A warehouse integrator fits out high-bay pallet stores for one customer's site at a time. It needs an automated stacker crane that runs along one aisle, fetches loaded pallets from the racks on both sides and sets them down again without a driver. Trucks can't work safely in so narrow and tall an aisle.

The racks, pallets and floor are fixed before the crane is ordered. Ties cross the aisle above the racks and may carry fixed equipment. The hall is dry, between 5 and 40 °C. Fitters must reach every drive without a hired lift. EN 528 applies.

The maker has a general steelwork and machine shop with cutting, forming, machining, welding, heat treatment and painting. It also has the usual outside suppliers of castings, forgings, mouldings, drives, controls and standard parts.

| Item | Target or limit |
|---|---|
| Load | 1,000 kg on an 800 × 1,200 mm pallet to EN 13698-1, entered at its 800 side; two openings 227.5 wide, 100 high, 372.5 between centres |
| Height of the pallet faces to be lifted | 800 to 9,800 mm above the floor |
| Pallet centres | 1,400 mm either side of the aisle's middle |
| Clear aisle width | 1,600 mm |
| Travel | at least 26 m, within 40 m of floor |
| Work rate | 40 pallets an hour to the farthest place |
| Overhead ties | underside at 13,500 mm, every 3,300 mm; 3 kN sideways each |
| Mass, empty, without track | 8 t |
| Longest piece delivered | 13.6 m, for a standard trailer |
| Supply | 400 V, three-phase |
| Volume | 40 a year |
| Cost to make, with track | €120,000 |

## Design

**What the racks and pallets ask**

The load must travel 1,400 mm sideways out of a 1,600 mm aisle, at any height up to 9.8 m. At that reach the payload tips the crane with 9.81 kN × 1.4 m = 13.7 kN m. Lifting means 1 t of payload and about 0.9 t of carriage: 18.6 kN. Travelling means about 8 t in all, and ramps of 0.3 m/s² need 2.4 kN plus rolling drag.

**Standing upright on one line**

| Choice | Taken | Alternative | Why it loses |
|---|---|---|---|
| Support | one floor rail, guide rail overhead | two floor rails | 1.8 t more rail to buy and level, against 0.7 t overhead; the mast also becomes a free cantilever, and 13.7 kN m at 10 m bends it 8 mm sideways (ML²/2EI, I = 4.1 × 10⁸ mm⁴) |
| Mast | one | two | A second box of this size adds 1.9 t and breaks the 8 t limit; two boxes 340 mm square still weigh 0.5 t more than one deep one and double the welding |
| Hoist | at the head | at the foot | Ropes must run up and over extra sheaves, and the low carriage needs the space behind the mast |
| Forks | two sliding stages | one | Even a slide as long as the aisle is wide would keep only 200 mm in its base at 1,400 mm reach |

The guide rail sits 12.6 m above the floor rail, so the payload pushes it with 13.7 / 12.6 = 1.1 kN. The ties allow 3 kN.

**A mast that stays still when the crane brakes**

Stiffness along the aisle sets the mast's size. The laden carriage and the head put about 3 t near the top. Braking at 0.3 m/s² gives 0.9 kN at 12 m. A box 340 wide, 700 deep and 9.5 thick has I = 1.22 × 10⁹ mm⁴ and moves 2 mm (FL³/3EI). A box only 340 deep would move 11 mm.

The box is made of folded shells and flat webs in four courses of 2,990 mm, which fit the press brake. Welded up with its end plates it is 12.0 m long, so it travels whole. The head bolts on at site.

**Getting down to the lowest pallet**

A carriage that stopped above the 420 mm high bottom beam would hold its fork tops at about 850 mm. The beam is therefore wide and low, 406 × 203 × 19, and the carriage's two joists sink down on both sides of it. Fork tops then reach 699 mm. With 80 kN in the middle of the 3.5 m wheelbase the beam sees 70 kN m / 1.35 × 10⁶ mm³ = 52 MPa.

**Lifting**

Two 12 mm ropes, each with two falls, carry 18.6 / 4 = 4.7 kN a fall. Two drums wind them at 150 mm radius, so the shaft needs 2 × 4.7 × 0.15 = 1.4 kN m. A 15 kW gearmotor gives 98 N m × 17.2 = 1.69 kN m before losses, and lifts at 0.67 m/s.

The ropes hang between the mast and the load, 660 mm from the pallet's centre. The payload's couple is then 6.5 kN m, and roller sets 1,380 mm apart take it with 4.7 kN. At 1,400 mm reach the side rollers take 13.7 / 1.38 = 9.9 kN. The rollers run on flat bright-drawn bar. The cost aim rules out machined rails 12 m long; the bars are packed off the mast and welded in a gauge, to 0.5 mm over both, and eccentric roller studs set the play.

An overspeed governor trips clamps on the same rails. Sprung rope anchors work slack-rope switches.

**Travelling**

One of the two 315 mm wheels drives. Its gearmotor gives 98 × 8 / 0.1575 = 5.0 kN, against some 2.8 kN needed. About two fifths of the weight is on that wheel, so its grip at 0.12 is 0.4 × 78 × 0.12 = 3.7 kN. The other wheel presses on the rail with 47,000 / (315 × 41) = 3.6 N/mm²; how long wheel and rail last under that at 3 m/s is still to be calculated. The brake is set to 47 N m and stops 8 t at 0.3 m/s², which asks 8 × 0.3 = 2.4 kN of the one driven wheel; 0.6 m/s² would ask 4.8 kN, and the wheel would slide.

From 3 m/s that stop takes 3² / (2 × 0.3) = 15 m. Six magnets on the rail, from 14.2 to 3.2 m before each oil buffer, therefore let the safety controller hold the crane to 2.84, 2.60, 2.34, 2.05, 1.71 and 1.10 m/s. A crane that runs on at one of these speeds and is braked at the next magnet, with 0.2 s for the brake to close, meets the buffer at 1.1 m/s at most; with the first magnet only 8.5 m off it could meet it at 2.1. The ramp to a place 1.5 m before the buffer stays at least 0.08 m/s under each limit.

**Forks thin enough for a pallet**

Each tine is a fixed base, a middle slide and a top slide. It is 199.5 mm wide, and 79 deep over its stop dogs, in an opening of 227.5 × 100. A rack moves the middle slide 750 mm, and leaf chains double that.

At full reach half the payload, 4.9 kN, hangs 860 mm beyond the last base roller. The two I-beams of the middle slide share 4.2 kN m: 2.1 kN m / 23,500 mm³ = 90 MPa. Each end roller takes 6.4 kN from the payload, some 7.2 with the slides' own weight, and is rated for 15. The flanges are wear steel, because small rollers run on them.

The 1.1 kW fork gearmotor gives 7.5 × 32 / 0.068 = 3.5 kN at the racks. Moving 1 t at 0.5 m/s² takes 2 × 0.5 = 1.0 kN, since the chains double the pull, plus rolling drag.

**Materials and processes at 40 a year**

Nothing repays a mould, pattern or press tool at this volume, so the crane is built from plate, bar and tube.

| Pieces | Material | Process |
|---|---|---|
| Bottom beam, wheel cheeks | S355 | sawn or cut, milled, welded |
| Mast shells, webs | S355 | cut, folded, welded |
| Lift rails | S355 bright flat | sawn, butt-welded |
| Wheels | 42CrMo4 | turned, hardened, ground |
| Axles, hoist shafts | 42CrMo4 | turned or sawn, milled, ground |
| Drums; sheaves | S355; C45 | turned |
| Middle slides | 450 HB plate, S355 webs | cut, welded |
| Racks, gears | C45 | racks milled, gears hobbed |
| Cabinet shell, door | DC01 | cut, folded, welded |
| Ladder, railings | S235 tube | sawn, welded |

Gearmotors, bearings, track rollers, buffers, safety gear, sensors and switchgear are bought.

**Power and signals**

An enclosed conductor line under the ties feeds a collector at the head. The collector is towed by slack chains, so that it can float. The feeder runs down a duct on the mast to the cabinet, which stands on rubber mounts above the near wheel. A cable chain, hanging from half the lift height, serves the carriage.

**Building and servicing it**

The bottom carriage is built with its wheels and run on to the rail from the end. Then come the mast, and the lift carriage, lowered behind it. The carriage's four roller jaws bolt on from the sides. Ladder, duct, platform, head, overhead rails and cabinet follow.

A ladder with a fall-arrest rope leads to a platform below the hoist motor. Its railing and gate stand 1,104 mm above the platform and its toe boards 101, on the rear edge too; EN ISO 14122-3 asks for 1,100 and 100. A rear rail that passed under the motor would stand only 1,015 mm high, so it runs between motor and mast, 9 mm clear of the motor. The fork and travel drives are serviced from the floor.

**Check against the brief**

| Target | Verdict |
|---|---|
| 1,000 kg, pallet openings | openings met: 199.5 × 79 in 227.5 × 100; strength not shown: the slides' 90 MPa is static and without their own weight, and the fatigue of their welds has to be worked out before release; fork droop to be tested |
| 800 to 9,800 mm | met: 749 to 10,849 between the limit switches |
| 1,400 mm reach | met: 1,500 |
| 1,600 mm aisle | met: the widest point, a terminal box, is 733 from the middle |
| 26 m within 40 m | met: 28 m between the limit switches, on 36.3 m of rail |
| 40 pallets an hour | to be tested; two 26 m runs at 18.6 s and two fork cycles of about 10 s make 57 s |
| Ties: 13,500 mm, 3 kN | met: nothing stands higher; 1.1 kN from the payload's weight and at most 1 t × 0.5 m/s² = 0.5 kN from its ramp on the forks |
| 8 t | about 7 t by estimate, to be weighed |
| 13.6 m | met: the mast is 12.0 m; the track comes in lengths |
| 400 V | met: conductor line, inverters and gearmotors are made for it |
| Dry hall, 5 to 40 °C | not shown: the cabinet's heat at 40 °C must be reckoned against its filter fan |
| Drives within reach | met for the three gearmotors; missed for the drums, see below |
| EN 528 | to be assessed |
| €120,000 | not costed; one mast, stock sections, drawn rails and no tooling serve it |

Weak spots:

- Drums and rope anchors lie behind the mast, out of reach from the platform. The carriage sweeps the space below them, so before release they need a railed service floor that folds clear of it, with the lift barred until it is folded; where it folds to and its weight have to be worked out.
- The drum groove is cut with a straight-sided tool. It holds the rope on three lines, which will wear it sooner than a round seat.
- Welded slides vary in width, so every fork roller is shimmed to suit.
- Wheel sets come out downwards, so the crane must leave the rail or be jacked high. Jacked high it can tip, so before release the wheel boxes must be made to open at their ends and let a wheel set roll out along the rail; their strength has to be worked out anew.
- Braking takes weight off the driven wheel when it trails, so its grip with the carriage empty and high is to be tested, as is the stopping distance.

The model still has the closed wheel boxes, and it lacks the service floor.

design.py (build123d, millimetres) builds the pieces and their assembly, and ends with product, the parts list, where each made piece names the folder of its shop programs. Its other words: bodies: what moves as one, the first standing still; joins: how the copies of a body hold; joints: a tree, each at 0 in the pose drawn; flexible: thin and springy; stops: copies that meet at the end of a range; couples: gears, screws, belts and cables; followers: pushed along until they touch; springs: their two ends; cables: drawn only; order: each copy with the way it comes from, and how far; show: about six seconds of the product at work; stands: false if it is held, hung or bolted down; mounted: what a wall, door or bench holds; carries: the load of its use; yearly: how many are made in a year; spec: the ratings, loads, sizes and flows of such a product; drives: what moves each axis; tools: tool points with their payload. Part 1 of 7:

FILE: design.py
"""Single-mast pallet stacker crane for 1000 kg: travel along y, lift along z, telescopic forks along x."""
from math import acos, cos, degrees, dist, pi, radians, sin, tan

from build123d import *


# ---- Stock: plate thicknesses; tubes as (width, height, wall); flat bars as (width, thickness)
T2, T3, T5, T6, T8, T10, T13, T16, T19, T25, T38 = 1.9, 3.04, 4.76, 6.35, 7.94, 9.53, 12.7, 15.88, 19.05, 25.4, 38.1
CLEAR = {4.2: 4.5, 5: 5.5, 6: 6.6, 8: 9, 10: 11, 12: 13.5, 16: 17.5, 20: 22, 24: 26}  # clearance holes, ISO 273
PILOT = 3.3  # for ST4.2 tapping screws
SENSOR_THREAD = 18  # M18 x 1, IEC 60947-5-2
CABLE_HOLE, WIDE_HOLE = 20, 50  # for grommets
EDGE_BREAK, FINGER_HOLE = 0.4, 21  # cut edges that a hand meets, also in windows and in holes over this size, are ground at 45 degrees or tumbled (ISO 13715); drawn square

# ---- Axes
TRAVEL = (-25150, 3850)
LIFT = (-1980, 8220)  # the tines' tops go down to 700, under the lowest tier's pallets
STAGE = 750  # stroke of each of the two fork stages, either way

# ---- Track
TRACK_Y, TRACK_L = -27670, 36300
RAIL_Z, RAIL_H, RAIL_HEAD, RAIL_FOOT, RAIL_WEB = 45, 149, 67, 125, 14  # rail 49E1, EN 13674-1
RAIL_TOP = RAIL_Z + RAIL_H
PAD_W, PAD_L, PAD_PITCH, CLIP_X, CLIP_H = 360, 480, 1100, 97, 20
SOLE, ANCHOR_DEPTH, STUD_DEPTH = (250, 100), 30, 52
SOLE_ROOM = 1  # a side, between a rail plate and its pad's recess
SPEED_CHECKS = [3200 + 2 * PAD_PITCH * k for k in range(6)]  # two pads apart, so that every magnet misses the rail clips
FINAL_LIMIT, MARKER_X, FOOT_EDGE = 500, 54, 11  # the travel switch trips so far before a buffer
RAM_D, RAM_STROKE, RAM_OUT, RAM_PLATE, RAM_BOLT = 75, 500, 650, 20, 62  # oil buffers: 1.2 m/s2 from 1.1 m/s; with both buffers home the nose is 59 off the stop
GUIDE_X, GUIDE_Z, GUIDE_W, GUIDE_WALL = -410, 12738, 100, 6.3  # top rail, a hollow section to EN 10210 whose sides take the rollers' whole tread
LINE_X, LINE_Z, LINE_H = 455, 13410, 90  # conductor line
HANGER, HANGER_PITCH = (50.8, 101.6, 6.35), 3300  # up to the racks' top beams

# ---- Bottom carriage
WHEEL_Y, WHEELBASE = -700, 3500
WHEEL_D, WHEEL_W = 315, 100  # the largest standard crane wheel that the lathe swings
AXLE_Z = RAIL_TOP + WHEEL_D / 2
BEAM, BEAM_TOP = (406.4, 203.2, 19.05), 420  # the carriage's joists sink down on both sides of it
BOX_HALF, BOX_Z, CHEEK_X = 235, (215, 600), 70  # wheel box
BEAM_Y, BEAM_L = WHEEL_Y + BOX_HALF + T25, WHEELBASE - 2 * (BOX_HALF + T25)
END_W, END_Z, NOSE_W, NOSE_Z = 660, (210, 770), 486, (198, 720)
NOSE_Y = -BOX_HALF - T25 - T16  # the nose plate's face, from the wheel
NOSE_EAR_X, NOSE_EAR_Z, END_SCREW, NOSE_STRIP = 258, (280, 545, 675), (318, 350), (20, 140, 385)
NOSE_BOLTS = [(x, z) for x in (-NOSE_EAR_X, NOSE_EAR_X) for z in NOSE_EAR_Z]
HOOK_BOLT_X, HOOK_BOLT_Z, HOOK_TOP = 209, (266, 310), 340
SHELF_L, SHELF_ROLLER_Y, SHELF_SENSOR, SWEEPER_SCREW_X = 125, -50, (50, -104), 22
BUFFER_D, BUFFER_L, BUFFER_Z = 140, 150, 600
BAR_D, BAR_WALL, BAR_L, BAR_Z, BAR_OUT, BAR_ARM_X, BAR_SENSOR_X = 50.8, 3.2, 1220, 490, 100, 205, 530
HUB_D, SEAL_TRACK, JOURNAL_D, NECK_D, SHAFT_D = 95, 90, 80, 76, 60
HUB_COLLAR, AXLE_SLOT = (105, 6), 96  # the wheel is pressed home against the collar, on the bench
SHOULDER_X, JOURNAL_END, DRIVE_STEP, DRIVE_END, DRIVE_KEY_X = 72, 107, 135, 385, 328
BEARING_D, BEARING_W = 140, 33  # spherical roller bearing 22216, ISO 15
HOUSING_D, HOUSING_X, FLANGE_D, FLANGE_T, COVER_T, COVER_SPIGOT, COVER_PCD = 168, 58, 220, 16, 12, 7.1, 194
SHIM_X, SHIM = CHEEK_X + T25 + FLANGE_T, 0.91  # the shims are picked to leave each bearing 0.2 of end play
COVER_X, NIPPLE_R = SHIM_X + SHIM, 58
HUB_FIT, JOURNAL_FIT, DRIVE_FIT = HUB_D + 0.09, JOURNAL_D + 0.02, SHAFT_D - 0.03  # s6 in the wheel, m6 in the bearings, f6 in the gearbox
HUB_SEAL, COVER_SEAL = (SEAL_TRACK, 110, 12), (JOURNAL_D, 100, 10)  # lip seals, DIN 3760
WHEEL_KEY, SHAFT_KEY, GEAR_KEY = (25, 14, 80, 9), (18, 11, 90, 7), (6.35, 6.35, 32, 3.6)  # width, height, length, depth in the shaft; DIN 6885, ANSI B17.1
DRIVE_X, DRIVE_BOLT, SHAFT_WEB = 260, 106, (128, 140)  # the travel gearbox hangs on its axle, drawn against the shoulder by a bolt
TORQUE_EYE, TORQUE_BUSH = (175, 200), (16.2, 50, 25)  # a rubber bush takes its torque
BUSH_X, BUSH_FIT = DRIVE_X - (T19 + TORQUE_BUSH[2]) / 2, TORQUE_BUSH[1] + 0.05
CONDUIT, CONDUIT_Y, CONDUIT_Z = (50.8, 63.5, 6.35), (200, 2300), 238
BUMPER_D, BUMPER_H, BUMPER_ROOM = 100, 63, 50  # the lift buffers give 45, and no steel meets in that stroke
BUMPER_X, BUMPER_Y, HEIGHT_LASER_Y = 100, 900, 2360
SWITCH_AT, HORN_AT = (410, 335), (390, 560)
SWITCH_SCREW, HORN_SCREW, LASER_SCREW = 20, 45, 45
NOSE_HOLE, TYPE_PLATE_AT, TYPE_SCREW = (130, 400), (140, 560), 40

# ---- Cabinet
CAB_W, CAB_H, CAB_Z, CAB_Y, CAB_BACK, DOOR_D = 800, 1800, 1090, -700, -200, 20
CAB_FRONT, CAB_TOP = CAB_Y + DOOR_D, CAB_Z + CAB_H
CAB_D, CAB_MID, CAB_LIP = CAB_BACK - CAB_FRONT, (CAB_BACK + CAB_FRONT) / 2, 25
BEARER, BEARER_Z = (63.5, 63.5, 6.35), 905
BEARER_Y = (CAB_Y + BEARER[0] / 2, CAB_BACK - BEARER[0] / 2)
TIE_L = CAB_BACK - CAB_Y - 2 * BEARER[0]
PLINTH, MOUNT_X, FLOOR_BOLT_X, FLOOR_BOLT_IN = (101.6, 63.5, 7.938), 245, 330, 45
FLOOR_BOLTS = [(x, y) for x in (-FLOOR_BOLT_X, FLOOR_BOLT_X) for y in (CAB_Y + FLOOR_BOLT_IN, CAB_BACK - FLOOR_BOLT_IN)]
MOUNT_H = CAB_Z - PLINTH[0] - BEARER_Z - BEARER[1]
LINK_X, LASER_X, OPTIC_Z, OPTIC_D = -290, 245, 835, 110
TRESTLE_COVER, TRESTLE_BOLT = (300, 25, (-50, 62)), (62, 45)
LAMP_ROW_Z, BUTTON_ROW_Z, STOP_Z, BUTTON_PITCH, BUTTON_HOLE, BUTTON_L = 1568, 1484, 1385, 60, 22.5, 50  # IEC 60947-5-1
BUTTON_X = [BUTTON_PITCH * k for k in range(-2, 3)]
ISOLATOR_AT, LATCH_AT = (-225, 2075), (-345, 1985)
HINGE_R, HINGE_Z, HINGE_SCREWS, LEAF_SCREWS = 8, (1350, 2630), [(24, -10), (24, -30)], [(-12.5, 10), (-12.5, 30)]
DOOR_INSET, DOOR_GAP, GASKET = 6, 4, (12, 6)  # the door's edge squeezes the foam by a third
STAY, STAY_BAR, STAY_BOLT_Y, STAY_PACKING = (19.05, 101.6), (38.1, 101.6, 3.2), (-600, -300), 1.6  # packed to the roof with washers
STAY_X, STAY_Z = CAB_W / 2 - 15, CAB_TOP + STAY_PACKING + STAY[1] / 2
RESISTOR, RESISTOR_SCREWS, ROOF_HOLE = (740, 380, 305), [(x, y) for x in (-300, 300) for y in (-208, 208)], (120, -20)
FAN_Z, VENT_Z, FAN_HOLE, FAN_SCREW, FAN_Y = 1330, 2650, 177, 97, -510
PANEL_W, PANEL_Z, PANEL_Y = 700, (1280, 2680), -235
EARTH_STUD, EARTH_BOSS_H = (120, 2660), 16
CABINET_EARTH, DOOR_EARTH, MAST_EARTH, CARRIAGE_EARTH = (120, 2780), (250, 2780), (100, 1050), (430, 3375)
PANEL_BOLTS = [(x, z) for x in (-325, 325) for z in (1305, 2660)]
ROW_Z = {"upper": 2590, "power": 2400, "control": 1600, "lower": 1390}  # top-hat rails 35 x 7.5, EN 60715
HAT_W, HAT_H, HAT_L, HAT_SCREW_X, END_CLIP_W = 35, 7.5, 680, 330, 5
DRIVE_ROW_Z = 1980
# Switchgear on the rails: row, places along it, width, height, depth
GEAR = {"Upper terminals": ("upper", [-170], 300, 50, 90), "Lower terminals": ("lower", [170], 300, 50, 90),
        "Main breaker": ("power", [-270], 72, 90, 70), "Contactor": ("power", [-180, -100], 55, 110, 115),
        "Drive breaker": ("power", [0, 80, 160], 54, 90, 70), "Power supply": ("power", [265], 85, 125, 125),
        "Controller": ("control", [-180], 250, 125, 110), "Safety controller": ("control", [20], 90, 100, 115),
        "Network switch": ("control", [120], 45, 100, 90), "Brake relays": ("control", [215], 70, 90, 80),
        "Control breaker": ("upper", [265], 54, 90, 70), "Brake breaker": ("upper", [50], 54, 90, 70), "Fuse block": ("control", [290], 50, 90, 80)}
# Units screwed to the panel: places, width, height, depth
UNITS = {"Mains filter": ([-305], 60, 300, 150), "Inverter": ([-160, 50], 180, 350, 250), "Fork inverter": ([220], 90, 250, 200)}
UNIT_EAR = 15
UNIT_SCREWS = [(x, DRIVE_ROW_Z + s * (height / 2 + UNIT_EAR)) for places, _, height, _ in UNITS.values() for x in places for s in (-1, 1)]
HAT_SCREWS = [(x, z) for z in ROW_Z.values() for x in (-HAT_SCREW_X, HAT_SCREW_X)]
ENTRY_PITCH, ENTRY_ROW, ENTRY_SCREW, ENTRIES = 34, 18, 45, [(-301, 2762), (301, 1190)]

# ---- Mast
MAST_W, MAST_D, MAST_LEG, MAST_BEND = 340, 700, 150, 20
COURSE, COURSES = 2990, 4  # four courses that fit the brake
FOOT_W, FOOT_LIP, FOOT_BOLT_X, FOOT_BOLT_PITCH = 560, 60, 235, 100
FOOT_BOLTS = [(x, FOOT_BOLT_PITCH * k) for x in (-FOOT_BOLT_X, FOOT_BOLT_X) for k in range(8)]
DOWELS, DOWEL_D, GUSSET_Y = [(100, -30), (-100, 730)], 20, (50, 250, 450)
MAST_Z = BEAM_TOP + T38 + T25
MAST_TOP = MAST_Z + COURSE * COURSES
DIAPHRAGM_Z = [MAST_Z + COURSE / 3 * (k + 0.5) for k in range(3 * COURSES)]
WAY, WAY_Y, WAY_Z, WAY_L = (63.5, 31.75), 620, 500, 5980  # lift rails of bright drawn bar, left bare
WAY_GAP, GAUGE_GAP = 0.25, 0.5  # a side, at the rollers; the rails are packed off the mast and welded in a gauge, to 0.5 over both
WAY_X = MAST_W / 2 + WAY[1]
MAST_PAD, MAST_PAD_Z, MAST_PAD_HOLE = (250, 200), [3350 + 3320 * k for k in range(3)], 65
BOSS_D, BOSS_SCREW, BEACON_Z, LAMP_Z = 135, 53, 3635, 10490
PLATFORM_STOP, STOP_BOX = (70, 11535), 76
GOVERNOR_Z, TENSIONER_Z, GOVERNOR_R, GOVERNOR_T, GOVERNOR_Y = 800, 12280, 100, 45, 735
DUCT_LOW, DUCT_HIGH, DUCT_X, DUCT_Y, DUCT_Z = (152.4, 76.2, 2), (101.6, 76.2, 2), -370, 30, (2950, 7760, 12470)
REDUCER, REDUCER_H, REDUCER_MITRE = (50.8, 76.2, 2), 55, 60
STRAP, DUCT_SCREW_X = (38.1, 12.7), -335
DUCT_STRAP_Z = (3850, 4850, 5800, 7170, 8085, 9000, 9900, 11050, 12000)
FISHPLATE, FISHPLATE_Z, FISHPLATE_SCREWS = (84, 120), (3660, 6430, 7990, 10270), [(x, z) for x in (-ENTRY_PITCH / 2, ENTRY_PITCH / 2) for z in (-40, 40)]
LANE_X = [ENTRIES[0][0] + ENTRY_PITCH * (k - 1.5) for k in range(4)]  # where the cables lie in the duct
LANE_Y = [DUCT_Y + DUCT_LOW[1] / 2 + y for y in (-ENTRY_ROW, ENTRY_ROW)]
RESISTOR_EXIT_Z, BEACON_EXIT_Z, CHAIN_EXIT_Z, LAMP_EXIT_Z, STOP_EXIT_Z, HOIST_EXIT_Z, ENCODER_EXIT_Z, FEEDER_EXIT_Z = 3380, 3500, 7420, 10380, 11560, 11780, 11930, 12210
DUCT_EXITS = {CABLE_HOLE: [(DUCT_X, sum(LANE_Y) / 2, RESISTOR_EXIT_Z, (-1, 0, 0)), (LANE_X[3], DUCT_Y, BEACON_EXIT_Z, (0, -1, 0)), *[(LANE_X[2], DUCT_Y, z, (0, -1, 0)) for z in (LAMP_EXIT_Z, STOP_EXIT_Z)]],
              WIDE_HOLE: [(LANE_X[3], DUCT_Y + DUCT_LOW[1], CHAIN_EXIT_Z, (0, 1, 0))] + [(LANE_X[1], DUCT_Y, z, (0, -1, 0)) for z in (HOIST_EXIT_Z, ENCODER_EXIT_Z, FEEDER_EXIT_Z)]}
TROUGH_X, TROUGH_Y, TROUGH_D, TROUGH_Z, TROUGH_L = (-500, -200), 300, 150, 1780, 2755
TROUGH_RIB_Z = [2125 + 920 * k for k in range(6)] + [7180]
CHAIN_X, CHAIN_Y, CHAIN_TOP, CHAIN_LOOP_Z, TOW_Z = (-460, -245), 380, 7200, 2750, 3920  # cable chain
LADDER_X, LADDER_Y, LADDER_Z, RUNG_PITCH, RUNGS, FLIGHTS = 385, (110, 470), 200, 293, 14, 3
STILE, RUNG, STANDOFF = (57.15, 25.4, 2), (25.4, 25.4, 2), (63.5, 12.7)
FLIGHT = RUNG_PITCH * RUNGS
STILE_HOLES = [RUNG_PITCH * k for k in (1, 5, 9, 13)]
STANDOFF_Z = [LADDER_Z + FLIGHT * k + z for k in range(FLIGHTS) for z in STILE_HOLES][1:]
LIFELINE_X, LIFELINE_Y, LIFELINE_Z = 460, sum(LADDER_Y) / 2, [LADDER_Z + RUNG_PITCH * k for k in (3, 41)]  # fall-arrest rope to EN 353-1, 58 off the rungs
LIFELINE_D, LIFELINE_END, CLEVIS_W, GUIDE_RUNG = 8, 300, 36, 18

# ---- Platform
DECK_W, DECK_Y, DECK_Z, TOE_H, TOE_BEND = 1380, (-920, -20), 10875, 107, 8
TOE_CORNER = TOE_BEND + T6 + 2  # the relief between two toe boards
ARM, ARM_Y, ARM_BOLT_Y = (76.2, 101.6, 9.525), (-900, 140), (-820, -120)
ARM_X = (MAST_W + ARM[0]) / 2
RAILING, POST_X, POST_Y, GATE_POST_X, HANDRAIL_Z, KNEE_Z = (31.75, 31.75, 3.2), 659, (-889, -40), 225, 11970, 11460
REAR_RAIL_Y = -32  # the rear handrail lies 8 behind its posts' middle, and so passes 9 behind the hoist motor
GATE, GATE_L, GATE_Z, GATE_HINGE_Z = (25.4, 25.4, 2), 510, (11235, 11985), (11315, 11905)
HINGE_POST_Y, GATE_SWING = -370, (-122.1, 1.8)  # the gate shuts across the corner, which is the ladder's landing, and leaves 500 clear
GATE_HINGE_LIFT = 1  # the leaf rests on its washer, with this room under the pin's head
GATE_X = -HINGE_R - GATE[0] / 2  # from its pivot, as are the spring's eyes
GATE_LUG, GATE_SPRING_Z = (38.1, 80, 6.35), GATE_Z[0] - 25.5
GATE_EYES = [(HINGE_R - GATE_LUG[0] / 2, 40), (GATE_X, -250)]
GATE_SPRING_D, GATE_WIRE, GATE_COILS, GATE_SPRING_FREE = 20, 2.5, 60, 188  # 1.2 N/mm; it pulls the gate shut with 1.4 N m or more
GATE_HOOK = (8 + GATE_WIRE) / 2  # each eye hangs on an M8 screw
GATE_SPRING_L = round(dist(*GATE_EYES) + 2 * GATE_HOOK, 2)
NOSING, NOSING_X = (76.2, T6), (240, 675)

# ---- Head and hoist
HEAD_Z, HEAD_TOP = MAST_TOP + T25, 12870
HEAD_BOLTS = [(x, 90 + 150 * k) for x in (-120, 120) for k in range(4)]
DRUM_Y, DRUM_Z, DRUM_L, DRUM_SPAN = 1040, 12700, 345, 382
ROPE_D, ROPE_R, GROOVE_PITCH, GROOVE_DEPTH = 12, 150, 13, 4.5  # 0.375 d deep, DIN 15061
GROOVE_TIP, GROOVE_ANGLE = 7, 60  # the threading tool's flat and flanks all touch the rope, in place of a round seat
DRUM_RIM, DRUM_BORE, DRUM_SEAT, DRUM_RELIEF, DRUM_RECESS, DISC_T = (307, 20), 254, 260, 40, 2, 45
FIRST_TURN = DRUM_RIM[1] + GROOVE_PITCH / 2  # from here two dead turns and the lift's 21.7 end 10 short of the inner flange
ROPE_CLAMP, ROPE_CLAMP_ANGLES = (33, 45), (10, 30)  # drawn down on the rim, a clamp squeezes the rope by 2
DRUM_SHAFT_Y, LINE_SHAFT_Y = (491, 1488), (-245, 487)  # two lengths that fit the mill
DRUM_KEY_Y, LINE_KEY_Y = (540, 737, DRUM_Y, 1343), (-150, 438)
COUPLING_Y, COUPLING_L, COUPLING_D, COUPLING_SCREW = 489, 196, 110, 50
HOIST_BOLT, UNIT_BOLT = 100, 71.5  # gearbox face; flange unit UCF212
HOIST_MOTOR_Y = -185
LEDGE_Z, LEDGE_W, LEDGE_HALF, CHEEK_LAP = 12115, 100, 100, 60  # the anchors hang under the drums, plumb over their falls
HEAD_BUMPER, BUFFER_LEDGE = (250, 820), (120, 200)
DRUM_FLANGE, DRUM_GUARD, DRUM_GUARD_Y = (280, 332), (11.112, 25.4), (12, 305)  # the guards stand 3 off the wound rope, so that no turn leaves its groove
SPRING_D, SPRING_WIRE, SPRING_L, SPRING_FREE, SPRING_COILS = 80, 14, 150, 158, 6  # 227 N/mm; a slack rope lets the cap rise 8 and work its switch
ROPE_SWITCH_Z, PLUNGER, PLUNGER_TRAVEL = 283, 105, 7  # over the ledge
HEAD_SIDE_X, HEAD_WALL_TOP = MAST_W / 2 + T13, 135
SOCKET_L, DRUM_END = 140, DRUM_L + T6
DRUM_SLEEVE = (76.2, 7.938, DRUM_SPAN + 4 - DRUM_END + DRUM_RECESS)  # tube, wall, length
GUIDE_ARM, GUIDE_ARM_Z, GUIDE_ARM_END, CARRIER_Z = (76.2, 177.8, 6.35), 12638, -625, 12660
CARRIER, CARRIER_L, TOP_ROLLER_D, TOP_ROLLER_Y, TOP_SENSOR = (165.1, 101.6, 6.35), 335, 160, -200, (55, -310)
CARRIER_HOLE_Y, AXLE_SLEEVE, TOP_TREAD = -45, (34.925, 5), (52, 102)
TOP_ROLLER_X = [GUIDE_X + s * ((GUIDE_W + TOP_ROLLER_D) / 2 + 0.2) for s in (-1, 1)]
POWER_ARM, POWER_ARM_Z = (101.6, 203.2, 4.76), 12710
HOOD_X, HOOD_Y, HOOD_Z, HOOD_BEND = (310, 610), (-130, 105), (12525, 13090), 6
LID_X, LID_LIP = (302, 626), 45
TOW_POST, TOW_POST_Z, TOW_BAR, TOW_SCREW_X = (63.5, 38.1, 3.2), (12940, 13372), (150, 31.75, 9.525), 62
TOW_FLOAT, TOW_CHAIN, TROLLEY = 25, 70, (60, 200, 95)  # two slack chains tow the collector, which floats so far sideways and up
TOW_POST_Y, FORK_NECK = HOOD_Y[0] + T5 + TOW_POST[1] / 2, 45
TROLLEY_Y = TOW_POST_Y + FORK_NECK + TOW_CHAIN
FEED_BOX, FEED_BOX_AT, BOX_SCREW = (215, 100, 180), (625, 12285), 40

# ---- Lift carriage
BACK_Y, BACK_W, BACK_Z, EAR_X, EAR_Z = 780, 960, (2280, 4240), 630, (2325, 2580)
BACK_T = T13
BACK_FACE = BACK_Y + BACK_T
EAR_HOLE, EAR_SENSOR, WINDOW_X, WINDOW_Z = (580, 2390), (565, 2525), (240, 385), (3555, 3955)
ROLLER_D, ROLLER_COLLAR, ROLLER_GAP, ROLLER_MID = 72, 28, 0.15, 15  # track roller NUKRE72
ROLLER_OFF = ROLLER_D / 2 + ROLLER_GAP
JAW_X, JAW_Y, JAW_H, JAW_Z, LUG_RISE = 204, 505, 180, (2660, 4040), 138
JAW_FLANGE_X, JAW_FLANGE_W, JAW_BOLTS = 208, 144, [(x, z) for x in (-48, 48) for z in (-60, 60)]  # a jaw unbolts and comes off sideways, with its rollers
FACE_ROLLER_Y, SIDE_ROLLER_X = (WAY[0] + ROLLER_D) / 2 + WAY_GAP, WAY_X + ROLLER_D / 2 + GAUGE_GAP
WEB_X, JOIST, JOIST_TOP, JOIST_END, CROSS = 222, (101.6, 203.2, 6.35), 2500, 2250, (76.2, 76.2, 4.76)
JOIST_X, JOIST_LOW, ARCH_X, ARCH_Z = WEB_X + T10 + JOIST[0] / 2, JOIST_TOP - JOIST[1], WEB_X - 8, BEAM_TOP - LIFT[0] + BUMPER_ROOM
TIE, TIE_Y, STRIKER = (76.2, 50.8, 4.76), 2060, 110
SHEAVE_Z, SHEAVE_R, SHEAVE_PITCH, SHEAVE_W, SHEAVE_D, SHEAVE_GAP, SHEAVE_FLANK = 3540, 140, 90, 44, 302, 90, 20
PIN_D, SHEAVE_BEARING, CIRCLIP = 50, (90, 30.2), (93.5, 3.15)  # bearing 3210-2RS; groove DIN 472
PIN_FIT = PIN_D - 0.04  # f6
KEEPER_SLOT, KEEPER_SCREW, SHEAVE_GROOVE_R = 40, (25, 48), 6.5  # groove to DIN 15061
KEEPER_PLAY = 0.8  # a side, in the pin's slot
SHEAVE_SPACER = (60.325, 5, (SHEAVE_PITCH - SHEAVE_BEARING[1]) / 2)  # tube, wall, length
CLAMP_Z, CLAMP_BOLTS = 2970, [(x, z) for x in (-260, 260) for z in (-50, 50)]
FRAME, FRAME_Y, FRAME_TOP, FRAME_L, FRAME_SENSOR_X = (31.75, 31.75, 3.2), (1240, 2160), 3860, 1240, 585
CARRIAGE_BOX, CARRIAGE_BOX_AT = (125, 70, 150), (290, 3375)
JOIST_HOLE_Y, GUARD_GAP = [y - 35 for y in FRAME_Y] + [sum(FRAME_Y) / 2], 3
LIFT_SWITCH_X, LIFT_SWITCH_Z, SWITCH_HEAD, OVERRUN = -375, (3220, 4080), 65, 50  # the switches trip so far before the buffers
MAGNET, MAGNET_Y, MAGNET_SCREW = (50, 26, 45), 707, 15

# ---- Forks, heights from the top of the middle slide
FORK_Y, TINE_PITCH, TINE_L, SLIDE_Z = 1700, 372, 1350, 2660  # the tines enter a pallet to EN 13698-1
LANE, BASE_T, BASE_END, CHAIN_GAP, TINE_T, SKIRT_T = 21.4, T16, 663, 11.5, T8, T10
BASE_FACE, BASE_H, BELLY_Z = LANE + BASE_T, SLIDE_Z - JOIST_TOP - T16 - T13, -170
CAM_BORE, CAM_D, CAM_L, CAM_PLAY = 15, 35, 19, 0.3  # yoke roller NUTR15, rated 15 kN; 7.2 kN at full reach
CAM_X = sorted(s * (110 + 265 * k) for s in (-1, 1) for k in range(3))
PIN_HEAD, PIN_KEY, PIN_PITCH = (23.5, 2.5), 8, 1  # thread M15 x 1; the bevelled heads guide the slides sideways, on the tracks' webs
CAM_SHIM = (21, 1.5)  # DIN 988, behind each roller: picked from 0 to 3 to suit the welded slides, so that every pin's head stands 0.2 to 0.4 off its web
TINE_GRIP = SKIRT_T + CAM_SHIM[1]  # with the thickest shim a tine's pin keeps 8 of thread in the skirt
TRACK, TRACK_WEB, LEAD_IN = (46, T13), (CAM_D + CAM_PLAY, T6), (15, 4)  # two I-beams a tine, 100 MPa at full reach; length and angle of the ramps at their ends
WEB_Y, TRACK_Z = BASE_FACE + CAM_SHIM[1] + CAM_L + PIN_HEAD[1] + CAM_PLAY + TRACK_WEB[1] / 2, -5 - TRACK_WEB[0] / 2
TRACK_EDGE, TRACK_LOW = WEB_Y - TRACK[0] / 2, TRACK_Z - TRACK_WEB[0] / 2 - TRACK[1]
SKIRT_Y, SKIRT_Z = 2 * WEB_Y - BASE_FACE, -41
MODULE, TEETH, GEAR_W, GEAR_HUB, GEAR_BORE, BACKLASH, MESH_ANGLE = 4, 34, 19, (49.4, 41), 25.4, 0.3, 4.2
RACK, RACK_SCREW_X, GRUB_Z = (19.05, 47.625), [280 * k for k in range(-2, 3)], 15  # so deep that the shafts pass 23 under a pallet's runners
GEAR_R, RACK_GAPS = MODULE * TEETH / 2, 109
PINION_X, PINION_Z = 2 * GEAR_R * cos(radians(MESH_ANGLE)), -T5 - RACK[1] + MODULE - GEAR_R
DRIVER_Z = PINION_Z - 2 * GEAR_R * sin(radians(MESH_ANGLE))
GEAR_AXES = [(-PINION_X, PINION_Z), (PINION_X, PINION_Z), (0, DRIVER_Z)]
PINION_SHAFT, PILLOW_BOLT = (-75, TINE_PITCH + 75), 49.5  # flange unit UCFL205-16
FORK_MOTOR_Y, FORK_MOTOR_PCD, FORK_SPIGOT, FORK_STUB = JOIST_END + T13, 100, 80, 60  # behind the pallet; IEC flange 120
FORK_SHAFT = (PINION_SHAFT[0], FORK_MOTOR_Y - FORK_STUB - 2 - FORK_Y - TINE_PITCH / 2)
FORK_COUPLING, FORK_KEY_IN, FORK_MOTOR_AXIS = (65, 86), 21, 76
LEAF_D, LEAF_W, LEAF_Y, LEAF_END_Z, LEAF_PIN = 7.7, 7.5, 15.3, -68, (3.5, 24)  # leaf chain AL322, pitch 9.525: plate height, and room for its width
PULLEY_D, PULLEY_X = 48, 640  # five pitches
PULLEY_Z = (CHAIN_GAP - LEAF_D - PULLEY_D) / 2
CLEAT, CLEAT_Y, CLEAT_SCREW, CLEAT_OFFSET, CLEAT_PIN_X, DOG, DOG_L = (50, 28), 20, (-17, 0), 7, 19.5, (12.7, 6.35), 30
SPACER_X, TENSIONER_Y, SHOE, SHOE_BOLT = BASE_END - T16 / 2, 13, (76, 150), 57
STOP_SCREW = (STAGE - TINE_L / 2 + DOG_L + 7.7, TRACK_LOW - 8.6)
FLAG_W, SENSOR_GAP, FORK_SENSOR_L, FORK_SENSOR_TAIL = 15, 3, 28, 18  # a tooth under each skirt marks the middle; sensors M12 x 1
FORK_SENSORS = [(0, SKIRT_Y + SKIRT_T / 2), (STAGE - TINE_L / 2 - 5, 70)]  # one sees the tooth; the track's tail leaves the other 5 before the stop
SENSOR_SHELF_Z = TRACK_LOW - SENSOR_GAP - FORK_SENSOR_L

X, Y, Z = Vector(1, 0, 0), Vector(0, 1, 0), Vector(0, 0, 1)
O = (0, 0, 0)
CUT = Mode.SUBTRACT


# ======== Features and sketches that the pieces share
def both(size):
    return (-size, size)


def circle(diameter, count, start=0):
    """Points at even steps on a pitch circle."""
    turns = [radians(start + 360 * k / count) for k in range(count)]
    return [(diameter / 2 * cos(a), diameter / 2 * sin(a)) for a in turns]


def square(half):
    return [(u, v) for u in both(half) for v in both(half)]


def mirrored(*half):
    """A whole outline from its right half."""
    return [*half, *[(-u, v) for u, v in reversed(half) if u]]


def block(x, y, z, mode=Mode.ADD):
    """A box; each size is (from, to), or a width about the origin."""
    spans = [s if isinstance(s, tuple) else both(s / 2) for s in (x, y, z)]
    with Locations(tuple(sum(s) / 2 for s in spans)):
        Box(*[abs(b - a) for a, b in spans], mode=mode)


def bosses(diameter, points, way, length, mode=Mode.ADD):
    with Locations(*[Plane(origin=p, z_dir=way) for p in points]):
        Cylinder(diameter / 2, length, align=(Align.CENTER, Align.CENTER, Align.MIN), mode=mode)


def holes(diameter, points, way, depth):
    bosses(diameter, points, way, depth, CUT)


def outline(plane, points):
    with BuildSketch(plane) as s:
        Polygon(*points, align=None)
    return s.sketch


def rounded(plane, width, height, radius, at=(0, 0)):
    with BuildSketch(plane) as s:
        with Locations(at):
            RectangleRounded(width, height, radius)
    return s.sketch


def hexagon(across, z=0):
    with BuildSketch(Plane.XY.offset(z)) as s:
        RegularPolygon(across / 2, 6, major_radius=False)
    return s.sketch


def slot(plane, length, width):
    with BuildSketch(plane) as s:
        SlotOverall(length, width)
    return s.sketch


def box_section(plane, size):
    width, height, wall = size
    with BuildSketch(plane) as s:
        RectangleRounded(width, height, 2 * wall)
        RectangleRounded(width - 2 * wall, height - 2 * wall, wall, mode=CUT)
    return s.sketch


def u_section(plane, width, leg, thickness, radius=0):
    """A channel with its back on the plane's x axis; folded if it has an inside radius."""
    with BuildSketch(plane) as s:
        with Locations((0, leg)):
            if radius:
                RectangleRounded(width, 2 * leg, radius + thickness)
                RectangleRounded(width - 2 * thickness, 2 * (leg - thickness), radius, mode=CUT)
            else:
                Rectangle(width, 2 * leg)
                Rectangle(width - 2 * thickness, 2 * (leg - thickness), mode=CUT)
            Rectangle(2 * width, 2 * leg, align=(Align.CENTER, Align.MIN), mode=CUT)
    return s.sketch


def facing(across, up, origin=O):
    return Plane(origin=origin, x_dir=across, z_dir=across.cross(up))


def turn(profile, axis=Axis.Z):
    """Revolves (radius, height) points about z, or about y."""
    revolve(outline(Plane.XZ if axis == Axis.Z else Plane.XY, profile), axis)


def keyseats(key, diameter, heights):
    """Seats for keys on the +x side of a shaft along z."""
    width, _, length, depth = key
    for z in heights:
        extrude(slot(Plane((diameter / 2 - depth, 0, z), x_dir=Z, z_dir=X), length, width), depth + 1, mode=CUT)


def keyway_top(key, diameter):
    return diameter / 2 - key[3] + key[1] + 0.3


def keyway(key, diameter, span):
    block((0, keyway_top(key, diameter)), key[0], span, CUT)


def tube(plane, size, length):
    """A square-cut length of box section, toward +x, +y or +z."""
    with BuildPart() as p:
        extrude(box_section(plane, size), length, dir=[abs(v) for v in plane.z_dir])
    return p.part


def flat(x, y, z):
    with BuildPart() as p:
        block(x, y, z)
    return p.part


def ring(bore, outside, length):
    with BuildPart() as p:
        bosses(outside, [O], Z, length)
        holes(bore, [O], Z, length)
    return p.part


# ======== Standard parts
def make_bolt(d, length):
    """ISO 4017."""
    across, head = {8: (13, 5.3), 10: (16, 6.4), 12: (18, 7.5), 14: (21, 8.8), 16: (24, 10), 20: (30, 12.5), 24: (36, 15)}[d]
    with BuildPart() as p:
        extrude(hexagon(across), head)
        bosses(d, [O], -Z, length)
    return p.part


def make_cap_screw(d, length):
    """ISO 4762."""
    head, socket = {5: (8.5, 4), 6: (10, 5), 8: (13, 6), 10: (16, 8)}[d]
    with BuildPart() as p:
        turn([(0, -length), (d / 2, -length), (d / 2, 0), (head / 2, 0), (head / 2, d), (0, d)])
        extrude(hexagon(socket, d), -0.55 * d, mode=CUT)
    return p.part


def make_countersunk_screw(d, length):
    """ISO 10642."""
    with BuildPart() as p:
        turn([(0, -length), (d / 2, -length), (d / 2, -0.62 * d), (1.12 * d, 0), (0, 0)])
        extrude(hexagon(4), -0.44 * d, mode=CUT)
    return p.part


def make_set_screw(d, length):
    """ISO 4026."""
    with BuildPart() as p:
        bosses(d, [O], -Z, length)
        extrude(hexagon(d / 2), -d / 2, mode=CUT)
    return p.part


def make_tapping_screw(d, length):
    with BuildPart() as p:
        turn([(0, -length), (d / 2, d - length), (d / 2, 0), (4, 0), (4, 2), (2.8, 3), (0, 3)])
        block(4, 1, (1.5, 3), CUT)
        block(1, 4, (1.5, 3), CUT)
    return p.part


def make_nut(d, across, height):
    with BuildPart() as p:
        extrude(hexagon(across), height)
        holes(d, [O], Z, height)
    return p.part


def make_dowel(d, length):
    with BuildPart() as p:
        bosses(d, [O], Z, length)
        chamfer(p.edges().filter_by(GeomType.CIRCLE), d / 10)
    return p.part


def make_grommet(hole, wall):
    """Its flange lies on z = 0, its lip behind the wall."""
    r = hole / 2
    with BuildPart() as p:
        turn([(r - 2, -wall - 2), (r - 1, -wall - 2), (r + 0.8, -wall), (r, -wall), (r, 0), (r + 4, 0), (r + 3, 2), (r - 2, 2)])
    return p.part


def make_key(key):
    width, height, length, _ = key
    with BuildPart() as p:
        extrude(slot(Plane(O, x_dir=Z, z_dir=X), length, width), height)
    return p.part


def make_roller_stud():
    """Stud and eccentric collar of a track roller; z = 0 bears on the plate."""
    r = ROLLER_COLLAR / 2 - 0.05  # the collar sets the roller by 1 either way, and is drawn concentric
    with BuildPart() as p:
        turn([(0, -2 * ROLLER_MID), (22, -2 * ROLLER_MID), (22, 0), (r, 0), (r, 22), (12, 22), (12, 50), (0, 50)])
        extrude(hexagon(14, 50), -8, mode=CUT)
    return p.part


def make_roller_ring():
    r = ROLLER_D / 2
    with BuildPart() as p:
        turn([(22.05, -29), (r - 1, -29), (r, -28), (r, -2), (r - 1, -1), (22.05, -1)])
    return p.part


def make_buffer(diameter, length):
    r = diameter / 2
    with BuildPart() as p:
        turn([(0, -15), (6, -15), (6, 0), (r, 0), (r, 0.7 * length), (0.75 * r, length), (0, length)])
    return p.part


def make_photocell():
    with BuildPart() as p:
        extrude(rounded(Plane.XY, 60, 30, 6), 45)
        bosses(SENSOR_THREAD, [O], -Z, 12)
        bosses(20, [(-32, 0, 25)], X, 64)
    return p.part


def make_proximity_switch():
    with BuildPart() as p:
        turn([(0, -20), (SENSOR_THREAD / 2, -20), (SENSOR_THREAD / 2, 0), (12, 0), (12, 105), (7, 110), (7, 125), (0, 125)])
    return p.part


def make_limit_switch():
    """Its back lies on y = 0; the plunger points down."""
    with BuildPart() as p:
        extrude(rounded(Plane.XZ, 64, 110, 6), 45, dir=-Y)
        block(30, (-40, -10), (20 + PLUNGER_TRAVEL - PLUNGER, -55))
        holes(12.1, [(0, -25, -PLUNGER)], Z, 55 + PLUNGER_TRAVEL)
        holes(CLEAR[5], [(x, 0, 0) for x in both(SWITCH_SCREW)], -Y, 45)
    return p.part


def make_switch_plunger():
    with BuildPart() as p:
        bosses(12, [(0, -25, -PLUNGER)], Z, 55)
        chamfer(p.edges().group_by(Axis.Z)[0], 2)
    return p.part


def make_magnetic_switch():
    """Its back lies on y = 0; its sensing head is at the lower end."""
    with BuildPart() as p:
        extrude(rounded(Plane.XZ, 64, 110, 6), 45, dir=-Y)
        extrude(rounded(Plane.XZ, 120, 70, 20, (0, -SWITCH_HEAD)), 45, dir=-Y)
        holes(CLEAR[5], [(x, 0, 0) for x in both(SWITCH_SCREW)], -Y, 45)
    return p.part


def make_optic(lens):
    """Ranging laser or data link, looking along -y."""
    with BuildPart() as p:
        extrude(rounded(Plane.XZ, 140, 130, 12), OPTIC_D, dir=-Y)
        holes(lens, [(x, -OPTIC_D, 20) for x in both(32)], Y, 4)
        block(140, (-OPTIC_D, 3 - OPTIC_D), (-22, -18), CUT)
        holes(6, [(x, 0, 0) for x in both(LASER_SCREW)], -Y, 16)
    return p.part


def make_junction_box(size):
    width, depth, height = size
    with BuildPart() as p:
        extrude(rounded(Plane.XZ, width - 4, height - 4, 8), depth - 15, dir=-Y)
        extrude(rounded(Plane.XZ.offset(depth - 15), width, height, 10), 15, dir=-Y)
        holes(9, [(x, -depth, z) for x in both(width / 2 - 14) for z in both(height / 2 - 14)], Y, 4)
        holes(6, [(x, 0, 0) for x in both(BOX_SCREW)], -Y, 16)
    return p.part


def make_hinge(screws=(), lift=0.1):
    head = 40.1 + lift
    with BuildPart() as p:
        turn([(0, -40), (HINGE_R - 0.5, -40), (HINGE_R - 0.5, 0), (4, 0), (4, head), (6, head), (6, head + 2.8), (0, head + 2.8)])
        block((-HINGE_R, -4), (0, 35), (-40, -0.5))
        for y, z in screws:
            holes(CLEAR[4.2], [(-4, y, z)], -X, 4)
    return p.part


def make_hinge_leaf(screws=(), crank=0):
    with BuildPart() as p:
        bosses(2 * HINGE_R - 1, [(0, 0, 0.1)], Z, 40)
        block((-HINGE_R, -4), (-18, 0), (0.6, 40.1))
        block((-HINGE_R - crank, -4), (-18, -7), (0.6, 40.1))
        holes(8.1, [O], Z, 41)
        for y, z in screws:
            holes(CLEAR[4.2], [(-4, y, z)], -X, 4 + crank)
    return p.part


# ======== Track
def make_floor_rail():
    foot, web, head = RAIL_FOOT / 2, RAIL_WEB / 2, RAIL_HEAD / 2
    with BuildPart() as p:
        with BuildSketch(Plane.XZ) as s:
            Polygon(*mirrored((foot, 0), (foot, FOOT_EDGE), (45, FOOT_EDGE), (18, 20), (web, 32), (web, 95), (14, 103), (head, 110), (head, RAIL_H)), align=None)
            fillet(s.vertices().group_by(Axis.Y)[-1], 13)
        extrude(amount=TRACK_L, dir=Y)
    return p.part


def make_grout_bed():
    with BuildPart() as p:
        block(PAD_W, PAD_L, (0, RAIL_Z))
        block(*[size + 2 * SOLE_ROOM for size in SOLE], (RAIL_Z - T10, RAIL_Z), CUT)
        holes(16, [(x, 0, RAIL_Z - T10) for x in both(CLIP_X)], -Z, ANCHOR_DEPTH)
    return p.part


def make_rail_plate():
    with BuildPart() as p:
        block(*SOLE, (0, T10))
        holes(CLEAR[16], [(x, 0, 0) for x in both(CLIP_X)], Z, T10)
    return p.part


def make_rail_clip():
    heel = RAIL_FOOT / 2 - CLIP_X
    with BuildPart() as p:
        extrude(outline(Plane.XZ, [(heel, 0), (26, 0), (22, CLIP_H), (-24, CLIP_H), (-28, 30), (-48, 30), (-52, 26), (-52, FOOT_EDGE), (heel, FOOT_EDGE)]), 35, both=True)
        holes(CLEAR[16], [O], Z, CLIP_H)
    return p.part


def make_clip_stud():
    """z = 0 bears on the clip."""
    with BuildPart() as p:
        turn([(0, -STUD_DEPTH), (8, -STUD_DEPTH), (8, 0), (17, 0), (17, 3), (8, 3), (8, 38), (0, 38)])
        extrude(hexagon(24, 3), 13)  # its flange nut is drawn in one with it
    return p.part


def make_end_stop():
    length, axis = 500, BUFFER_Z - RAIL_TOP
    with BuildPart() as p:
        extrude(outline(Plane.YZ, [(0, -60), (length, -60), (length, 40), (60, axis + 95), (0, axis + 95)]), 90, both=True)
        block(145, (40, length), (40, axis + 95), CUT)
        block(RAIL_HEAD, (0, length), (-47, 0), CUT)
        block(30, (0, length), (-60, -47), CUT)
        holes(126, [(0, 0, axis)], Y, 40)
        holes(16, [(x, 0, axis + z) for x, z in square(RAM_BOLT)], Y, 40)
    return p.part


def make_oil_buffer():
    """Its flange lies on z = 0."""
    gland = RAM_OUT - RAM_PLATE - RAM_STROKE
    with BuildPart() as p:
        turn([(0, -450), (60, -450), (60, gland), (RAM_D / 2 + 0.05, gland), (RAM_D / 2 + 0.05, 70), (50, 70), (50, -440), (0, -440)])
        extrude(rounded(Plane.XY, 170, 170, 15), RAM_PLATE)
        holes(100, [O], Z, RAM_PLATE)
        holes(CLEAR[16], square(RAM_BOLT), Z, RAM_PLATE)
    return p.part


def make_buffer_ram():
    neck = RAM_OUT - RAM_PLATE
    with BuildPart() as p:
        turn([(25, 62), (49.95, 62), (49.95, 70), (RAM_D / 2, 70), (RAM_D / 2, neck), (75, neck), (75, RAM_OUT), (0, RAM_OUT), (0, neck), (25, neck)])
    return p.part


def make_switch_magnet():
    with BuildPart() as p:
        block(80, 160, (0, 6))
        block(6, 100, (6, 155))
        block(40, 160, (155, 185))
    return p.part


def make_rail_magnet():
    return flat(16, 100, (0, 50))


def make_top_rail():
    return tube(Plane.XZ, (GUIDE_W, GUIDE_W, GUIDE_WALL), TRACK_L)


def make_hanger_foot():
    return flat(GUIDE_W - 30, 160, (0, T10))


def make_rail_hanger():
    return tube(Plane.XY, HANGER, LINE_Z + LINE_H - GUIDE_Z - GUIDE_W - T10)


def make_conductor_line():
    with BuildPart() as p:
        block(60, (0, TRACK_L), (0, LINE_H))
        block(48, (0, TRACK_L), (6, LINE_H - 6), CUT)
        block(16, (0, TRACK_L), (0, 6), CUT)
    return p.part


# ======== Bottom carriage; a wheel box is drawn about the floor under its wheel, nose toward -y
def make_bottom_beam():
    with BuildPart() as p:
        extrude(box_section(Plane.XZ, BEAM), BEAM_L, dir=Y)
        holes(12, [(x, BUMPER_Y - BEAM_Y, BEAM[1] / 2) for x in both(BUMPER_X)], -Z, BEAM[2])
    return p.part


def make_bulkhead():
    return flat(FOOT_W, (0, T25), (BOX_Z[0] - 10, BOX_Z[1]))


def make_wheel_cheek(bore=HOUSING_D):
    """Open below, so that wheel and axle come out as one; the two cheeks are welded in on a mandrel through their bores."""
    with BuildPart() as p:
        block((0, T25), 2 * BOX_HALF, (BOX_Z[0] - AXLE_Z, BOX_Z[1] - AXLE_Z))
        block((0, T25), (-BOX_HALF, T25 + 3 - BOX_HALF), (-AXLE_Z, HOOK_TOP + 15 - AXLE_Z), CUT)
        block((0, T25), AXLE_SLOT, (-AXLE_Z, 0), CUT)
        holes(bore, [O], X, T25)
        holes(12, [(0, y, z) for y, z in circle(COVER_PCD, 4, 45)], X, T25)
    return p.part


def make_end_plate():
    w, notch = END_W / 2, NOSE_W / 2
    with BuildPart() as p:
        extrude(outline(Plane.XZ, mirrored((w, END_Z[0]), (w, END_Z[1]), (notch + 25, END_Z[1]), (notch, NOSE_Z[1]))), T25, dir=-Y)
        holes(12, [(x, 0, z) for x, z in NOSE_BOLTS], -Y, T25)
        holes(6, [(x, -T25, END_SCREW[1]) for x in both(END_SCREW[0])], Y, 16)
        holes(5, [(NOSE_EAR_X, -T25, NOSE_STRIP[2] + z) for z in both(TYPE_SCREW)], Y, 12)
        holes(CLEAR[16], [(x, 0, z) for x in both(HOOK_BOLT_X) for z in HOOK_BOLT_Z] + [(NOSE_HOLE[0], 0, NOSE_HOLE[1])], -Y, T25)
    return p.part


def make_wheel_lid():
    return flat(MAST_W + 20, (-BOX_HALF, BOX_HALF + T13), (0, T10))


def make_torque_arm():
    (y, z), half = TORQUE_EYE, DRIVE_BOLT + 28
    with BuildPart() as p:
        extrude(outline(Plane.YZ, [(-half, -half), (half, -half), (y + 45, z - 25), (y + 45, z + 45), (y - 25, z + 45), (-half, half)]), T19, dir=-X)
        holes(120, [O], -X, T19)
        holes(TORQUE_BUSH[1], [(0, y, z)], -X, T19)
        holes(CLEAR[16], [(0, *at) for at in square(DRIVE_BOLT)], -X, T19)
    return p.part


def make_torque_lug():
    root = BOX_HALF - TORQUE_EYE[0]
    with BuildPart() as p:
        extrude(outline(Plane.YZ, [(-28, -28), (root, -60), (root, 60), (-28, 28)]), T19, dir=-X)
        holes(16, [O], -X, T19)
    return p.part


def make_mast_seat():
    with BuildPart() as p:
        block(FOOT_W, (-FOOT_LIP, MAST_D + FOOT_LIP), (0, T38))
        holes(24, FOOT_BOLTS, Z, T38)
        holes(DOWEL_D, DOWELS, Z, T38)
    return p.part


def make_beam_conduit():
    return tube(Plane.XZ, CONDUIT, CONDUIT_Y[1] - CONDUIT_Y[0])


def make_switch_vane():
    with BuildPart() as p:
        extrude(outline(Plane.XZ, [(0, 245), (0, 525), (-90, 525), (-90, 390), (-115, 390), (-160, 330), (-160, 245)]), T10, dir=-Y)
    return p.part


def make_switch_plate():
    (sx, sz), (hx, hz), edge = SWITCH_AT, HORN_AT, END_W / 2
    with BuildPart() as p:
        extrude(outline(Plane.XZ, [(0, 250), (90, 250), (140, 300), (140, 400), (120, 430), (120, 580), (0, 580)]), T10, dir=-Y)
        holes(5, [(sx - edge + x, 0, sz) for x in both(SWITCH_SCREW)] + [(hx - edge + x, 0, hz) for x in both(HORN_SCREW)], -Y, T10)
    return p.part


def make_horn():
    with BuildPart() as p:
        turn([(0, 0), (56, 0), (56, -45), (36, -45), (30, -80), (22, -80), (8, -55), (0, -55)], Axis.Y)
        holes(CLEAR[5], [(x, 0, 0) for x in both(HORN_SCREW)], -Y, 45)
    return p.part


def make_laser_plate():
    with BuildPart() as p:
        block(150, (0, T10), (0, 120))
        holes(CLEAR[6], [(x, 0, 80) for x in both(LASER_SCREW)], Y, T10)
    return p.part


def make_nose_plate():
    with BuildPart() as p:
        block(NOSE_W, (0, T16), NOSE_Z)
        for z in NOSE_EAR_Z:
            block(2 * NOSE_EAR_X + 36, (0, T16), (z - 20, z + 20))
        holes(CLEAR[12], [(x, 0, z) for x, z in NOSE_BOLTS], Y, T16)
        holes(CLEAR[16], [(x, 0, z) for x in both(HOOK_BOLT_X) for z in HOOK_BOLT_Z] + [(NOSE_HOLE[0], 0, NOSE_HOLE[1])], Y, T16)
        holes(12, [(0, 0, BUFFER_Z)], Y, T16)
        holes(5, [(TYPE_PLATE_AT[0] + x, 0, TYPE_PLATE_AT[1]) for x in both(TYPE_SCREW)], Y, T16)
    return p.part

def make_type_plate():
    with BuildPart() as p:
        extrude(rounded(Plane.XZ, 100, 50, 4), T2, dir=-Y)
        holes(CLEAR[5], [(x, 0, 0) for x in both(TYPE_SCREW)], -Y, T2)
    return p.part


def make_nose_strip():
    with BuildPart() as p:
        extrude(rounded(Plane.XZ, NOSE_STRIP[1], NOSE_STRIP[0], 4), T2, dir=-Y)
        holes(CLEAR[5], [(x, 0, 0) for x in both(TYPE_SCREW)], -Y, T2)
    return p.part


def make_roller_shelf():
    w = NOSE_W / 2 - 6
    with BuildPart() as p:
        extrude(outline(Plane.XY, mirrored((w - 40, -SHELF_L), (w, 40 - SHELF_L), (w, 0))), T25, dir=Z)
        holes(ROLLER_COLLAR, [(x, SHELF_ROLLER_Y) for x in both(RAIL_HEAD / 2 + ROLLER_OFF)], Z, T25)
        holes(SENSOR_THREAD, [SHELF_SENSOR], Z, T25)
        holes(6, [(x, -SHELF_L, T25 / 2) for x in both(SWEEPER_SCREW_X)], Y, 16)
    return p.part


def make_sweeper():
    with BuildPart() as p:
        extrude(rounded(Plane.XZ, 110, 56, 5, (0, 14)), T5, dir=-Y)
        holes(CLEAR[6], [(x, 0, 0) for x in both(SWEEPER_SCREW_X)], -Y, T5)
    return p.part


def make_rail_hook():
    """A yoke whose two toes reach under the rail head, and catch a wheel that lifts; its four bolts share the pull evenly."""
    with BuildPart() as p:
        extrude(outline(Plane.XZ, mirrored((42, 205), (42, 150), (30, 150), (18, 145.5), (18, 118), (100, 118), (240, 230), (240, HOOK_TOP))), T25, dir=Y)
        holes(16, [(x, 0, z) for x in both(HOOK_BOLT_X) for z in HOOK_BOLT_Z], Y, T25)
    return p.part


def make_bar_arm():
    with BuildPart() as p:
        block(T6, (-BAR_OUT, 0), 76)
        bosses(76, [(-T6 / 2, -BAR_OUT, 0)], X, T6)
        holes(BAR_D + 0.2, [(-T6 / 2, -BAR_OUT, 0)], X, T6)
    return p.part


def make_crossbar():
    with BuildPart() as p:
        bosses(BAR_D, [(-BAR_L / 2, 0, 0)], X, BAR_L)
        holes(BAR_D - 2 * BAR_WALL, [(-BAR_L / 2, 0, 0)], X, BAR_L)
        holes(SENSOR_THREAD, [(BAR_SENSOR_X, 0, 0)], -Z, BAR_D)
    return p.part


def make_bar_plug():
    r = BAR_D / 2
    with BuildPart() as p:
        turn([(0, -15), (r - BAR_WALL - 1, -15), (r - BAR_WALL + 0.4, -10), (r - BAR_WALL + 0.4, 0), (r, 0), (r, 2), (r - 2, 4), (0, 4)])
    return p.part


def wheel_profile():
    bore, tread, w = HUB_D / 2, WHEEL_D / 2, WHEEL_W / 2
    return [(bore + 1, -w), (tread - 4, -w), (tread, 4 - w), (tread, w - 4), (tread - 4, w), (bore + 1, w), (bore, w - 1), (bore, 1 - w)]


def make_wheel():
    with BuildPart() as p:
        turn(wheel_profile())
        keyway(WHEEL_KEY, HUB_D, WHEEL_W)
    return p.part


def axle_profile(driven):
    hub, collar, track, seat, neck, stub, w = HUB_FIT / 2, HUB_COLLAR[0] / 2, SEAL_TRACK / 2, JOURNAL_FIT / 2, NECK_D / 2, DRIVE_FIT / 2, WHEEL_W / 2
    end = [(track, SHOULDER_X - 1), (track - 1, SHOULDER_X), (seat, SHOULDER_X), (seat, JOURNAL_END - 1), (seat - 1, JOURNAL_END), (0, JOURNAL_END)]
    near = [(r, -z) for r, z in reversed(end)]
    middle = [(track, -w - HUB_COLLAR[1]), (collar, -w - HUB_COLLAR[1]), (collar, -w), (hub, -w), (hub, w - 4), (hub - 1, w), (track, w)]
    if driven:
        end[3:] = [(seat, DRIVE_STEP - 3), (neck, DRIVE_STEP + 3), (neck, DRIVE_X), (stub, DRIVE_X), (stub, DRIVE_END - 1), (stub - 1, DRIVE_END), (0, DRIVE_END)]
    return near + middle + end


def make_idler_axle():
    with BuildPart() as p:
        turn(axle_profile(False))
        keyseats(WHEEL_KEY, HUB_D, [0])
    return p.part


def make_drive_axle():
    with BuildPart() as p:
        turn(axle_profile(True))
        keyseats(WHEEL_KEY, HUB_D, [0])
        keyseats(SHAFT_KEY, SHAFT_D, [DRIVE_KEY_X])
        holes(16, [(0, 0, DRIVE_END)], -Z, 36)
    return p.part


def housing_profile():
    seal, seat, pilot, rim = HUB_SEAL[1] / 2, BEARING_D / 2, HOUSING_D / 2 - 0.03, FLANGE_D / 2
    shoulder, top = SHOULDER_X - HOUSING_X - 0.5, SHIM_X - HOUSING_X
    return [(seal, 0), (pilot - 1, 0), (pilot, 1), (pilot, top - FLANGE_T), (rim, top - FLANGE_T), (rim, top - 1), (rim - 1, top),
            (seat + 1, top), (seat, top - 1), (seat, shoulder), (seal + 1, shoulder), (seal, shoulder - 1)]


def make_bearing_housing():
    with BuildPart() as p:
        turn(housing_profile())
        holes(CLEAR[12], circle(COVER_PCD, 4, 45), Z, SHIM_X - HOUSING_X)
    return p.part


def cover_profile(sealed):
    pilot, rim, seal = BEARING_D / 2 - 0.1, FLANGE_D / 2, COVER_SEAL[1] / 2
    outside = [(pilot - 6, -COVER_SPIGOT), (pilot - 1, -COVER_SPIGOT), (pilot, 1 - COVER_SPIGOT), (pilot, 0), (rim, 0), (rim, COVER_T - 1), (rim - 1, COVER_T)]
    floor = COVER_T - COVER_SEAL[2]
    inside = [(seal + 1, COVER_T), (seal, COVER_T - 1), (seal, floor), (seal - 8, floor), (seal - 8, -2)] if sealed else [(0, COVER_T), (0, -2)]
    return outside + inside + [(pilot - 6, -2)]


def make_bearing_cover(sealed=False):
    with BuildPart() as p:
        turn(cover_profile(sealed))
        holes(CLEAR[12], circle(COVER_PCD, 4, 45), Z, COVER_T)
        holes(6, [(NIPPLE_R, 0, COVER_T)], -Z, COVER_T + 2)
    return p.part


def make_cover_shim():
    with BuildPart() as p:
        bosses(FLANGE_D, [O], Z, SHIM)
        holes(BEARING_D + 2, [O], Z, SHIM)
        holes(CLEAR[12], circle(COVER_PCD, 4, 45), Z, SHIM)
    return p.part


def make_seal_cover():
    return make_bearing_cover(sealed=True)
